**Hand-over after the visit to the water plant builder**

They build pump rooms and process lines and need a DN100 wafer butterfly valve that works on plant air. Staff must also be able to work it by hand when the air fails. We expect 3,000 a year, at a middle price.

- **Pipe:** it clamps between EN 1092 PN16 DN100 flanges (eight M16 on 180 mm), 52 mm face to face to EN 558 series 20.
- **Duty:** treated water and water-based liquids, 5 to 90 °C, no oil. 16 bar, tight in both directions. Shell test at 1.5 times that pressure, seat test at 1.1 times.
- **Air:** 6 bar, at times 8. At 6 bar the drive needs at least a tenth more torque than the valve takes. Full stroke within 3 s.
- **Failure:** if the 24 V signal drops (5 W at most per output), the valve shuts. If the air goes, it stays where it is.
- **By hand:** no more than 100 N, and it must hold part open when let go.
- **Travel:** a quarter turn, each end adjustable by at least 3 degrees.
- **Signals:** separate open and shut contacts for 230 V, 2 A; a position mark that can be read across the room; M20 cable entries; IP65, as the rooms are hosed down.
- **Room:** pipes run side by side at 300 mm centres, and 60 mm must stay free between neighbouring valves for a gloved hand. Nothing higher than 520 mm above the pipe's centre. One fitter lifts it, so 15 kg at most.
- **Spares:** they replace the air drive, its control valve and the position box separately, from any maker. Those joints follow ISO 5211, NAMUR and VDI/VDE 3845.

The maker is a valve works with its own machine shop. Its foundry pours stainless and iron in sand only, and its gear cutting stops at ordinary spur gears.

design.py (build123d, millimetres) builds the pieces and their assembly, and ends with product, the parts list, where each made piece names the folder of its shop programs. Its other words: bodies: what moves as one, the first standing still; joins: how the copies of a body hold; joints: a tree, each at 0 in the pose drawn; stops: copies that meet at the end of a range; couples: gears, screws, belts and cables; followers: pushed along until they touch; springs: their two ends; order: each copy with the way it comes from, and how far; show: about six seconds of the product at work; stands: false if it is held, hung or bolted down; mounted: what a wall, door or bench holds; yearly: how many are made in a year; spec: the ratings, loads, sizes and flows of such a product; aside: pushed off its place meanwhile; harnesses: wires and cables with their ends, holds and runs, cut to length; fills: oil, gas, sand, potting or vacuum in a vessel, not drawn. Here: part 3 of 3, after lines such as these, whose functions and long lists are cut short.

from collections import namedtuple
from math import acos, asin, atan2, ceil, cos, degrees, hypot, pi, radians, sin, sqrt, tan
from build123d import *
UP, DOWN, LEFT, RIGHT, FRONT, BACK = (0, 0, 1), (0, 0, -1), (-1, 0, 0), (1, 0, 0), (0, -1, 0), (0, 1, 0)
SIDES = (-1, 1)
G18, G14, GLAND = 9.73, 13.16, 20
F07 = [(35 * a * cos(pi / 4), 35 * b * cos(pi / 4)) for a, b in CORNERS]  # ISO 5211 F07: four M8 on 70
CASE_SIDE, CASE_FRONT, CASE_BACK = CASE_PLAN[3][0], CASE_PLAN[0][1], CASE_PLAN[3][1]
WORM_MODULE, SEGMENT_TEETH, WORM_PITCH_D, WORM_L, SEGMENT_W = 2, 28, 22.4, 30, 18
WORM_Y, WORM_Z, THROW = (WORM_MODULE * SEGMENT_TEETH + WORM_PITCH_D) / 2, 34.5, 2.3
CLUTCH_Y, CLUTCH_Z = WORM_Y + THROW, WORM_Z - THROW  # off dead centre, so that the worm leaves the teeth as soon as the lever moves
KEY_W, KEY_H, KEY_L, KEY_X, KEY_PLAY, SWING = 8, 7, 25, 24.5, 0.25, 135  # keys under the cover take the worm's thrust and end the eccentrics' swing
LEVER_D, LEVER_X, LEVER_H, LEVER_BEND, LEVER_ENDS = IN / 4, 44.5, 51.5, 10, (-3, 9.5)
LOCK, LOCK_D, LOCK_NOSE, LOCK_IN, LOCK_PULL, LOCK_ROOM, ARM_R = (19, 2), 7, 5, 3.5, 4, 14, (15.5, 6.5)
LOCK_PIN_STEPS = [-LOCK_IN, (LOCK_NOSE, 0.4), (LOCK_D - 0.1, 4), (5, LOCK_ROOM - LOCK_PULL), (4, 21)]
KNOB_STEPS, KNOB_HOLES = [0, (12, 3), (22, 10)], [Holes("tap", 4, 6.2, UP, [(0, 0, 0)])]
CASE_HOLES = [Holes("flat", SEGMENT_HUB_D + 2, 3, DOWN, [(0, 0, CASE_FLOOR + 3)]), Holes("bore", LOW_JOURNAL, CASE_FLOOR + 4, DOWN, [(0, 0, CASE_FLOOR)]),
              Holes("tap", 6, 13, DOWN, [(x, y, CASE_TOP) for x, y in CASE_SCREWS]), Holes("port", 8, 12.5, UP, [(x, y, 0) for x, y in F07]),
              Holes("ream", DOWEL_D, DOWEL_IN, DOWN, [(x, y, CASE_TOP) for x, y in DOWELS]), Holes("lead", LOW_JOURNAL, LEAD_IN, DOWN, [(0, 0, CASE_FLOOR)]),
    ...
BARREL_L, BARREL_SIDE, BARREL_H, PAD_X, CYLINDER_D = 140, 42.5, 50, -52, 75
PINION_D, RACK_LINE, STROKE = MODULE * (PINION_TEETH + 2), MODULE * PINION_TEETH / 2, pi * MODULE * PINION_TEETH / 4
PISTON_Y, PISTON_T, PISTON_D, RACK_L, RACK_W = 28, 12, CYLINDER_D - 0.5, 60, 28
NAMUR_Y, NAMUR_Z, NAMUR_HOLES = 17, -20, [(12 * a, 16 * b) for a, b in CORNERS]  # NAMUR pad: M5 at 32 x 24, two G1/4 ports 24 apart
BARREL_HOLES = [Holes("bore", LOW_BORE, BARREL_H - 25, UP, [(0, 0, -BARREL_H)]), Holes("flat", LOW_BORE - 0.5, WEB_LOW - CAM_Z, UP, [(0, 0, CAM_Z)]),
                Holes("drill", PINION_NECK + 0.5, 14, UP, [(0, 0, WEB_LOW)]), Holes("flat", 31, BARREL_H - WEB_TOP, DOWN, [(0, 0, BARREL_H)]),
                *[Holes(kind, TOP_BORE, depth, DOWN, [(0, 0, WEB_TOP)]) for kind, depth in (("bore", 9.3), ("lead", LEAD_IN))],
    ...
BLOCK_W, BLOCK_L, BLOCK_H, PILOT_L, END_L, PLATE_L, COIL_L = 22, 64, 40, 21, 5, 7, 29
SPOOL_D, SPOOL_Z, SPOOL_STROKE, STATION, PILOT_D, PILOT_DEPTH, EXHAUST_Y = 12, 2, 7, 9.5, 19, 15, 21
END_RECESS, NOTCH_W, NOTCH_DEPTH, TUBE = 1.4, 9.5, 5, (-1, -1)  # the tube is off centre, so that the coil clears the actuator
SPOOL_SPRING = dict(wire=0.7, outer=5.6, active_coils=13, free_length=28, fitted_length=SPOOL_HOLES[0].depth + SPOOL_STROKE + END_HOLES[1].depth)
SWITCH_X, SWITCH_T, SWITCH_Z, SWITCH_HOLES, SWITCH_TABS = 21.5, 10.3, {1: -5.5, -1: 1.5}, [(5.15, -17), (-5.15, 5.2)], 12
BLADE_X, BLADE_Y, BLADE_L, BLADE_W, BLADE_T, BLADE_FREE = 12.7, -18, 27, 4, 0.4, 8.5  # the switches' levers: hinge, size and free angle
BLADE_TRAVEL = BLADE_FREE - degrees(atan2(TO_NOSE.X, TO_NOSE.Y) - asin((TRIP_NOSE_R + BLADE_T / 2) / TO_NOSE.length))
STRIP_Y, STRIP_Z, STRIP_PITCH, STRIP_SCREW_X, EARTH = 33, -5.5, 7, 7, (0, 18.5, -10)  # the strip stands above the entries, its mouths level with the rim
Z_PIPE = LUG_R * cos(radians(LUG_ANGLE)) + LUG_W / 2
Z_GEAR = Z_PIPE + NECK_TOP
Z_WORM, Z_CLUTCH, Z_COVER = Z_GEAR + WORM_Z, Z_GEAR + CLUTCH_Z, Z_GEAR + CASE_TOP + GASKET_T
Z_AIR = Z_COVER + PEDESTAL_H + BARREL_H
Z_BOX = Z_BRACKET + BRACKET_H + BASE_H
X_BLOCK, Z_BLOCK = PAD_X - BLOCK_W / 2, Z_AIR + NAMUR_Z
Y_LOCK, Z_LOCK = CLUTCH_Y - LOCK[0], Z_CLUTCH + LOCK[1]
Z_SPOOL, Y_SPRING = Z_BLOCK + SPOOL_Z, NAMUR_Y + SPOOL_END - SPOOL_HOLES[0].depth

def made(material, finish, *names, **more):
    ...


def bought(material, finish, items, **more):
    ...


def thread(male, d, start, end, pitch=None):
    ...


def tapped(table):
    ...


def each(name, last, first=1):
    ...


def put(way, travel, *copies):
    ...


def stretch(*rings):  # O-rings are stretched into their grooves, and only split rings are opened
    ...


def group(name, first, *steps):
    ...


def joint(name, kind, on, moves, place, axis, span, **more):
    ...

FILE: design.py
def switch_wires(k, side, name):
    row = (side, 0, 0)
    return {"name": f"{name} switch", "after": "Earth screw-1", "runs": [["switch", 36, (side * 19, 20, Z_BOX + 10), "strip"]],
            "ends": {"switch": {"on": f"Microswitch-{k}", "by": "solder", "at": (side * SWITCH_X, SWITCH_TABS, Z_BOX + SWITCH_Z[side]), "out": BACK, "row": row, "pitch": 5},
                     "strip": {"on": "Terminal strip-1", "by": "screw", "at": (side * 2.5 * STRIP_PITCH, STRIP_Y - 5.5, Z_BOX + STRIP_Z + 5), "out": FRONT, "row": row, "pitch": STRIP_PITCH}},
            "wires": [[f"{name} {net}", f"switch.{pin}", f"strip.{pin}", f"0.5 mm2 {colour}", 0.5] for pin, (net, colour) in enumerate((("COM", "black"), ("NO", "blue"), ("NC", "red")), 1)]}


WHEEL_TURN, VALVE_TORQUE, AIR_BAR = 90 * SEGMENT_TEETH, 59, 6
SEGMENT_RINGS, WORM_SET = ["Lower segment O-ring-1", "Upper segment O-ring-1"], ["Worm-1", "Worm O-ring-1", *each("Worm thrust washer", 2)]
product = {
    "name": "Pneumatic wafer butterfly valve DN100 PN16 with handwheel override",
    "yearly": 3000,
    "pieces": {
        **made("ductile iron", "#2a3ab0 paint", "Valve body"),
        **made("rubber EPDM", "black rubber", "Seat"),
        **made("stainless steel 316", "stainless steel", "Disc"),
        **made("stainless steel 420", "stainless steel", "Stem", "Disc pin"),
        **made("cast iron", "#1d1d20 paint", "Gear housing", threads=tapped(CASE_HOLES)),
        **made("cast iron", "#1d1d20 paint", "Gear cover"),
        **made("cast iron", "black paint", "Handwheel"),
        **made("card", "black rubber", "Cover gasket"),  # oil-proof gasket paper
        **made("ductile iron GJS-600", "zinc steel", "Segment gear"),  # its throated teeth are milled, for want of a worm hob
        **made("alloy steel 42CrMo4", "zinc steel", "Worm"),
        **made("alloy steel 42CrMo4", "steel", "Pinion"),
        **made("free-cutting steel 11SMnPb30", "#1d1d20 paint", "Lock eccentric", "Wheel eccentric"),
        **made("structural steel S355", "#1d1d20 paint", "Clutch lever"),
        **made("stainless steel 303", "stainless steel", "Lock pin", threads=thread(True, 4, (0, 0, 21), (0, 0, 14))),
        **made("stainless steel 303", "stainless steel", "Lock knob", threads=tapped(KNOB_HOLES)),
        **made("stainless steel 303", "stainless steel", "Switch shaft"),
        **made("stainless steel 304", "stainless steel", "Lock spring", "Spool spring", "Cam spring"),
        **made("aluminium 6063-T6", "aluminium", "Actuator housing", threads=tapped(BARREL_HOLES)),
        **made("aluminium A380", "#e8492c paint", "Front cap", "Rear cap"),
        **made("aluminium A380", "aluminium", "Piston"),
        **made("aluminium A380", "black paint", "Switch base", "Switch lid"),
        **made("acetal (POM)", "white plastic", "Rack shoe", "Cam collar"),
        **made("steel C45", "blackened steel", "Stop cam"),
        **made("aluminium 6061-T6", "#45454a paint", "Solenoid body", "End cover"),
        **made("aluminium 6061-T6", "#303034 paint", "Pilot cover"),
        **made("aluminium 6061-T6", "aluminium", "Spool"),
        **made("steel DC01", "#26262a paint", "Bracket foot", "Bracket bridge"),
        **made("ABS", "black plastic", "Pointer", "Mask"),
        **made("ABS", "#c01020 plastic", "Indicator"),
        **made("PC", "black plastic", "Switch cam"),
        **made("PC", "clear", "Dome"),
        **bought("stainless steel 304", "stainless steel", {
            "Lever screw": "ISO4026 M4x4", "Gear stop screw": "ISO4026 M8x45", "Lock nut": "ISO4032 M8", "Cover bolt": "ISO4017 M6x20", "Flange washer": "ISO7089 M8",
            "Flange bolt": "ISO4017 M8x25", "Cap screw": "ISO4762 M5x20", "Support washer": "shim ring 16 x 26 x 1", "Pinion clip": "DIN6799 12", "Air stop screw": "ISO4017 M8x50",
            "Solenoid screw": "ISO4762 M5x25", "Pilot screw": "ISO4762 M3x30", "End cover screw": "ISO7045 M3x10", "Plug screw": "ISO7045 M3x30", "Foot bolt": "ISO4017 M5x10",
            "Bracket washer": "ISO7089 M5", "Bracket screw": "ISO7045 M5x8", "Bracket nut": "CLINCH M5", "Box bolt": "ISO4762 M6x10", "Lid bolt": "ISO4017 M5x16", "Switch shaft clip": "DIN6799 8",
            "Cam pin": "spring pin ISO 8752 2 x 14", "Switch screw": "ISO7045 M3x16", "Earth washer": "ISO7089 M4", "Earth screw": "ISO7045 M4x6", "Dome screw": "ISO7045 M4x10"}),
        **bought("stainless steel 316", "stainless steel", {"Sealing washer": "thread sealing washer M8, stainless with NBR lip"}),
        **bought("spring steel", "steel", {"Cover dowel": "ISO2338 5x12", "Wheel pin": "spring pin ISO 8752 4 x 28"}),
        **bought("steel C45", "steel", {"Keeper key": "parallel key DIN 6885 A 8 x 7 x 25"}),
        **bought("rubber EPDM", "black rubber", {"Stem O-ring": "ORING 16x2"}),
        **bought("rubber NBR", "black rubber", {
            "Worm O-ring": "ORING 9x1.8", "Eccentric O-ring": "ORING 25x1.8", "Piston O-ring": "ORING 69.5x3", "Lower pinion O-ring": "ORING 38x2", "Upper pinion O-ring": "ORING 16x2.5",
            "Pilot piston O-ring": "ORING 16x1.5", "End cover O-ring": "ORING 13x1.8", "Spool O-ring": "ORING 9x1.5", "Pilot O-ring": "ORING 3x1.5", "Port O-ring": "ORING 16x2", "Switch shaft O-ring": "ORING 7x1.8",
            "Lower segment O-ring": "ORING 26.5x1.8", "Upper segment O-ring": "ORING 21.8x1.8", "Dome O-ring": "ORING 54x1.5",
            "Cap O-ring": "NBR O-ring of 2 mm cord, 254 long", "Lid O-ring": "NBR O-ring of 2 mm cord, 299 long"}),
        **bought("phosphor bronze", "bronze", {"Stem bush": "PTFE-lined bronze bush 5/8 x 3/4 x 3/4 inch", "Neck bush": "PTFE-lined bronze bush 3/4 x 7/8 x 3/4 inch"}),
        **bought("phosphor bronze", "bronze", {"Worm thrust washer": "bronze thrust washer 12 x 18 x 1", "Switch shaft bush": "bronze plain bush 10 x 12 x 10", "Upper pinion bush": "bronze plain bush 16 x 20 x 6"}),
        **bought("PA6", "white plastic", {"Lower pinion bush": "polyamide plain bush 38 x 42 x 4.5", "Pinion thrust washer": "polyamide thrust washer 16 x 30 x 1"}),
        **bought("acetal (POM)", "white plastic", {"Guide ring": "split acetal piston guide ring 72 x 75 x 3"}, flexible=True),
        **bought("rubber EPDM", "black rubber", {"Nut cap": "rubber protective cap for M8 nut"}),
        **bought("aluminium A380", "aluminium", {"Pilot valve": "3/2 pilot operator 22 mm with armature tube, plunger and manual button"},
                 threads=thread(True, 8, *[(TUBE[0], y - PLATE_L - COIL_L, TUBE[1]) for y in (-5, 2)], 0.75)),
        **bought("PA6-GF30", "#26262a plastic", {"Coil": "solenoid coil 22 mm 24 V 3 W"}, grams=55, threads=thread(False, 3, (0, -COIL_L / 2, -18), (0, -COIL_L / 2, -12))),
        **bought("PA6-GF30", "#26262a plastic", {"Coil nut": "knurled coil nut M8 x 0.75"}, threads=thread(False, 8, (0, 0, 0), (0, 0, 5.8), 0.75)),
        **bought("PC", "clear", {"Coil plug": "valve connector, industrial form B, with screw terminals and gland"}),
        **bought("PBT-GF30", "black plastic", dict.fromkeys(("Microswitch", "Switch lever"), "changeover microswitch V3 250 V 5 A with hinge lever")),
        **bought("PA6", "white plastic", {"Terminal strip": "screw terminal strip 8-way 250 V 10 A"}),
        **bought("LDPE", "#d8281e plastic", {"Entry plug": "threaded transit plug M20 x 1.5"}, threads=thread(True, GLAND, (0, 0, 0), (0, 0, -9))),
    },
    "bodies": {
        "frame": ["Valve body-1"],
        "stem": ["Disc-1", "Stem-1", "Stem O-ring-1", "Disc pin-1", "Segment gear-1", *SEGMENT_RINGS, "Pinion-1", "Stop cam-1", "Lower pinion O-ring-1", "Pinion clip-1", "Pointer-1", "Switch shaft-1",
                 *each("Switch shaft O-ring", 2), *each("Switch shaft clip", 2), *each("Switch cam", 2), *each("Cam collar", 2), *each("Cam pin", 2), "Cam spring-1", "Indicator-1"],
        "clutch": ["Lock eccentric-1", "Wheel eccentric-1", *each("Eccentric O-ring", 2), "Clutch lever-1", *each("Lever screw", 2), "Lock spring-1"],
        "worm": [*WORM_SET, "Handwheel-1", "Wheel pin-1"],
        "lock": ["Lock pin-1", "Lock knob-1"],
        "spool": ["Spool-1", "Pilot piston O-ring-1", *each("Spool O-ring", 4)],
        **{f"piston {k}": [f"Piston-{k}", f"Piston O-ring-{k}", f"Guide ring-{k}", f"Rack shoe-{k}"] for k in (1, 2)},
        **{f"lever {k}": [f"Switch lever-{k}"] for k in (1, 2)},
    },
    "joins": [
        ["Seat-1", "Valve body-1", "snap"],  # the rubber is folded in and buttoned over the rib
        ["Pointer-1", "Pinion-1", "snap"],
        ["Disc pin-1", "Disc-1", "press"], ["Disc pin-1", "Stem-1", "press"], *[[c, "Bracket bridge-1", "press"] for c in each("Bracket nut", 4)],
        ["Lock knob-1", "Lock pin-1", "glue"],  # screwed on with thread locker
        # Dowels, bushes, spring pins and rubber caps are sold with their interference, and drawn as fitted
        *[[c, "Gear housing-1", "press"] for c in each("Cover dowel", 2)],
        *[[c, "Valve body-1", "press"] for c in (*each("Stem bush", 2), "Neck bush-1")], ["Switch shaft bush-1", "Switch base-1", "press"],
        ["Lower pinion bush-1", "Actuator housing-1", "press"], ["Upper pinion bush-1", "Actuator housing-1", "press"], *[[c, "Switch shaft-1", "press"] for c in each("Cam pin", 2)],
        ["Wheel pin-1", "Handwheel-1", "press"], ["Wheel pin-1", "Worm-1", "press"], *[[f"Nut cap-{k}", f"Lock nut-{k}", "press"] for k in (1, 2)],
    ],
    "joints": [
        joint("valve", "hinge", "frame", "stem", (0, 0, Z_GEAR), UP, [0, 90]),  # as set; the stop screws shift each end by 5 degrees either way
        joint("clutch", "hinge", "frame", "clutch", (0, CLUTCH_Y, Z_CLUTCH), LEFT, [0, SWING], after={"lock": LOCK_PULL}, holds_by=["Lock pin-1", "Gear housing-1"]),
        joint("handwheel", "hinge", "clutch", "worm", (0, WORM_Y, Z_WORM), RIGHT, [0, WHEEL_TURN]),
        joint("lock", "slide", "clutch", "lock", (-LEVER_X, Y_LOCK, Z_LOCK), LEFT, [0, LOCK_PULL]),
        joint("spool", "slide", "frame", "spool", (X_BLOCK, NAMUR_Y, Z_SPOOL), BACK, [0, SPOOL_STROKE]),  # moved by pilot air, which the coil switches
        *[joint(f"piston {k}", "slide", "frame", f"piston {k}", (0, s * PISTON_Y, Z_AIR), (0, s, 0), [0, STROKE]) for k, s in enumerate(SIDES, 1)],
        joint("shut switch", "hinge", "frame", "lever 1", (BLADE_X, BLADE_Y, Z_BOX + SWITCH_Z[1]), DOWN, [-BLADE_TRAVEL, 0]),
        joint("open switch", "hinge", "frame", "lever 2", (-BLADE_X, BLADE_Y, Z_BOX + SWITCH_Z[-1]), UP, [0, BLADE_TRAVEL]),
    ],
    # The actuator's stops are set a little behind the gearbox's, which take the force of the hand; both are drawn touching
    "stops": [{"joint": name, "at": end, "between": pair} for name, end, *pair in (
        ("valve", 0, "Stop cam-1", "Air stop screw-1"), ("valve", 90, "Stop cam-1", "Air stop screw-2"),
        ("valve", 0, "Segment gear-1", "Gear stop screw-2"), ("valve", 90, "Segment gear-1", "Gear stop screw-1"),
        ("clutch", 0, "Lock eccentric-1", "Keeper key-1"), ("clutch", SWING, "Lock eccentric-1", "Keeper key-1"),
        ("lock", 0, "Lock knob-1", "Lock eccentric-1"), ("lock", LOCK_PULL, "Lock pin-1", "Lock eccentric-1"),
        ("spool", 0, "Spool-1", "Pilot cover-1"), ("spool", SPOOL_STROKE, "Spool-1", "End cover-1"))],
    # The worm drives only at clutch 0; swung out, the wheel stands still and the pistons drive the valve
    "couples": [{"follows": "valve", "drive": "handwheel", "ratio": 1 / SEGMENT_TEETH, "between": ["Segment gear-1", "Worm-1"]},
                *[{"follows": f"piston {k}", "drive": "valve", "ratio": STROKE / 90, "between": [f"Piston-{k}", "Pinion-1"]} for k in (1, 2)]],
    "followers": [{"joint": name, "between": [f"Switch lever-{k}", f"Switch cam-{k}"], "toward": -1} for k, name in enumerate(("shut switch", "open switch"), 1)],
    "springs": [{"copy": "Lock spring-1", "from": ["lock", (-CASE_SIDE - LOCK_PIN_STEPS[2][1], Y_LOCK, Z_LOCK)], "to": ["clutch", (-CASE_SIDE - LOCK_ROOM, Y_LOCK, Z_LOCK)]},
                {"copy": "Spool spring-1", "from": ["spool", (X_BLOCK, Y_SPRING, Z_SPOOL)], "to": ["frame", (X_BLOCK, Y_SPRING + SPOOL_SPRING["fitted_length"], Z_SPOOL)]}],
    "order": [
        {"put": ["Valve body-1"]}, {"put": ["Stem bush-1"], "path": [(0, 0, 40), (0, -60, 0)]},
        put(UP, 110, "Stem bush-2"), put(UP, 40, "Neck bush-1"), group("stem", "Stem-1", stretch("Stem O-ring-1")),
        put(FRONT, 70, "Seat-1"), put(FRONT, 60, "Disc-1"), put(UP, 260, "@stem"), put(FRONT, 50, "Disc pin-1"),
        group("lock", "Lock eccentric-1", stretch("Eccentric O-ring-1"), put(RIGHT, 45, "Lock spring-1"), put(RIGHT, 50, "Lock pin-1"), put(LEFT, 15, "Lock knob-1")),
        group("eccentric", "Wheel eccentric-1", stretch("Eccentric O-ring-2")),
        group("worm", "Worm-1", put(LEFT, 30, "Worm thrust washer-1"), put(RIGHT, 120, "Worm thrust washer-2"), stretch("Worm O-ring-1")),
        group("segment", "Segment gear-1", stretch(*SEGMENT_RINGS)),
        group("gearbox", "Gear housing-1", put(UP, 20, *each("Cover dowel", 2)), {"put": ["@worm"], "path": [(0, THROW, -THROW), (100, 0, 0)]},
              {**put(UP, 60, "@segment"), "aside": dict.fromkeys(WORM_SET, (0, 5.5, 0))},
              put(LEFT, 40, "@lock"), put(RIGHT, 120, "@eccentric"), put(UP, 40, *each("Keeper key", 2)), put(UP, 80, "Cover gasket-1"),
              put(UP, 80, "Gear cover-1"), put(UP, 20, *each("Cover bolt", 4)),
              put(UP, 60, "Clutch lever-1"), put(LEFT, 20, "Lever screw-1"), put(RIGHT, 20, "Lever screw-2"), put(FRONT, 50, *each("Gear stop screw", 2)),
              put(FRONT, 25, *each("Lock nut", 2)), put(FRONT, 25, *each("Nut cap", 2)), put(RIGHT, 40, "Handwheel-1"), put(UP, 35, "Wheel pin-1")),
        put(UP, 40, "@gearbox"), put(DOWN, 10, *each("Flange washer", 4)), put(DOWN, 28, *each("Flange bolt", 4)),
        *[group(f"piston {k}", f"Piston-{k}", stretch(f"Piston O-ring-{k}"), stretch(f"Guide ring-{k}"), put((s, 0, 0), 15, f"Rack shoe-{k}")) for k, s in enumerate(SIDES, 1)],
        group("pinion", "Pinion-1", stretch("Lower pinion O-ring-1")),
        group("actuator", "Actuator housing-1", put(UP, 20, "Upper pinion O-ring-1"), put(UP, 20, "Upper pinion bush-1"), put(DOWN, 100, "Pinion thrust washer-1"),
              put(DOWN, 100, "Stop cam-1"), put(FRONT, 110, "@piston 1"), put(BACK, 110, "@piston 2"), put(DOWN, 130, "@pinion"), put(DOWN, 20, "Lower pinion bush-1"),
              put(UP, 30, "Pinion thrust washer-2"), put(UP, 30, "Support washer-1"), put(LEFT, 40, "Pinion clip-1"), put(UP, 30, "Pointer-1"),
              put(FRONT, 20, "Cap O-ring-1"), put(FRONT, 20, "Front cap-1"), put(FRONT, 30, *each("Cap screw", 4)),
              put(BACK, 20, "Cap O-ring-2"), put(BACK, 20, "Rear cap-1"), put(BACK, 30, *each("Cap screw", 8, 5)),
              *[group(f"stop {k}", f"Air stop screw-{k}", put(RIGHT, 50, f"Lock nut-{k + 2}"), put(RIGHT, 50, f"Sealing washer-{k}")) for k in (1, 2)],
              put(LEFT, 45, "@stop 1"), put(LEFT, 45, "@stop 2")),
        put(UP, 40, "@actuator"),
        *[group(f"bolt {k}", f"Flange bolt-{k}", put(UP, 30, f"Flange washer-{k}")) for k in range(5, 9)],
        *[{"put": [f"@bolt {k}"], "path": [(0, 0, -24), (3 * x, -1.3 * y, 0)]} for k, (x, y) in enumerate(F07, 5)],
        group("spool", "Spool-1", stretch("Pilot piston O-ring-1", *each("Spool O-ring", 4))),
        group("solenoid", "Solenoid body-1", put(FRONT, 70, "@spool"), put(FRONT, 20, "Pilot O-ring-1"), put(FRONT, 30, "Pilot cover-1"), put(FRONT, 10, *each("Pilot O-ring", 3, 2)),
              put(FRONT, 20, "Pilot valve-1"), put(FRONT, 70, *each("Pilot screw", 2)), put(BACK, 30, "Spool spring-1"), put(BACK, 20, "End cover O-ring-1"), put(BACK, 20, "End cover-1"),
              put(BACK, 20, *each("End cover screw", 2)), put(FRONT, 45, "Coil-1"), put(FRONT, 15, "Coil nut-1"), put(DOWN, 20, "Coil plug-1"), put(DOWN, 40, "Plug screw-1")),
        put(LEFT, 10, *each("Port O-ring", 2)), put(LEFT, 40, "@solenoid"), put(LEFT, 35, *each("Solenoid screw", 2)),
        put(UP, 30, *each("Bracket foot", 2)), put(UP, 40, *each("Foot bolt", 4)),
        group("bridge", "Bracket bridge-1", *[put((0, -s, 0), 8, f"Bracket nut-{k}", f"Bracket nut-{k + 2}") for k, s in enumerate(SIDES, 1)]),
        group("switch shaft", "Switch shaft-1", put(FRONT, 20, "Switch shaft clip-1"), put(FRONT, 20, "Cam pin-1"),
              *[put(UP, 60, c) for c in ("Cam collar-1", "Switch cam-1", "Cam spring-1", "Switch cam-2", "Cam collar-2")], put(FRONT, 20, "Cam pin-2"), stretch(*each("Switch shaft O-ring", 2))),
        group("switch box", "Switch base-1", put(UP, 40, "Switch shaft bush-1"), put(UP, 70, "@switch shaft"), put(FRONT, 60, "Switch shaft clip-2"),
              *[put(UP, 50, f"Microswitch-{k}", f"Switch lever-{k}") for k in (1, 2)], put(UP, 30, "Terminal strip-1"), put(UP, 30, *each("Switch screw", 6)),
              put(UP, 20, "Earth washer-1"), put(UP, 25, "Earth screw-1"), put(UP, 40, "Lid O-ring-1"), put(UP, 45, "Switch lid-1"), put(UP, 30, *each("Lid bolt", 4)),
              put(UP, 20, "Indicator-1"), put(UP, 30, "Mask-1"), put(UP, 30, "Dome O-ring-1"), put(UP, 30, "Dome-1"), put(UP, 30, *each("Dome screw", 4)),
              put(LEFT, 20, "Entry plug-1"), put(RIGHT, 20, "Entry plug-2"), put(DOWN, 25, "@bridge"), put(DOWN, 30, *each("Box bolt", 4))),
        put(UP, 40, "@switch box"),
        *[put((0, s, 0), 15, f"{name}-{k}", f"{name}-{k + 2}") for k, s in enumerate(SIDES, 1) for name in ("Bracket washer", "Bracket screw")],
    ],
    "show": [{"move": {"handwheel": WHEEL_TURN}, "seconds": 2.5}, {"move": {"handwheel": 0}, "seconds": 2}, {"move": {"lock": LOCK_PULL}, "seconds": 0.3},
             {"move": {"clutch": SWING}, "seconds": 0.8}, {"move": {"clutch": 0}, "seconds": 0.8}, {"move": {"lock": 0}, "seconds": 0.3}],
    "harnesses": [switch_wires(k, s, name) for k, (s, name) in enumerate(zip(SWITCH_Z, ("Shut", "Open")), 1)],
    "fills": [{"in": "Gear housing-1", "of": "grease", "litres": 0.05}],
    "spec": {
        "size": [225, 223, 565.5], "grams": 13400, "volts": 24, "watts": 3,
        "ip": 65,  # once the fitter has put cable glands in place of the transit plugs
        "mates": [["Valve body-1", "wafer valve 100"], ["Valve body-1", "F07 valve top"], ["Gear housing-1", "F07 actuator"], ["Gear cover-1", "F07 valve top"], ["Actuator housing-1", "F07 actuator"],
                  ["Actuator housing-1", "NAMUR pad"], ["Solenoid body-1", "NAMUR valve"], ["Solenoid body-1", "G1/4 port"], ["Solenoid body-1", "G1/8 port"]],
        "work": [{"drive": "handwheel", "by": "hand", "out": "valve", "travel": 90, "newtons": 1000 * VALVE_TORQUE},
                 {"drive": "piston 1", "by": "fluid", "out": "valve", "travel": 90, "newtons": 1000 * VALVE_TORQUE, "rated": round(AIR_BAR / 10 * 2 * pi * CYLINDER_D ** 2 / 4)}],  # both pistons' force on one
        "loads": [{"in": "Valve body-1", "bar": 16}, {"in": "Actuator housing-1", "bar": 8}, {"joint": "valve", "newton_metres": VALVE_TORQUE}],
        "flows": [{"of": "water", "bar": 16, "in": (25, -22, Z_PIPE), "out": (25, 22, Z_PIPE), "open": {"handwheel": WHEEL_TURN}, "shut": {"handwheel": 0}, "bore": 30},
                  *[{"of": "air", "bar": AIR_BAR, "in": (X_BLOCK, NAMUR_Y, Z_BLOCK - 17), "out": room, "open": {"spool": open_at}, "shut": {"spool": SPOOL_STROKE - open_at}, "bore": 1.5}
                    for room, open_at in (((0, 20, Z_AIR - 25), SPOOL_STROKE), ((0, -BARREL_L / 2 - 15, Z_AIR), 0))]],
    },
    "stands": False,
    "mounted": ["Valve body-1"],
}
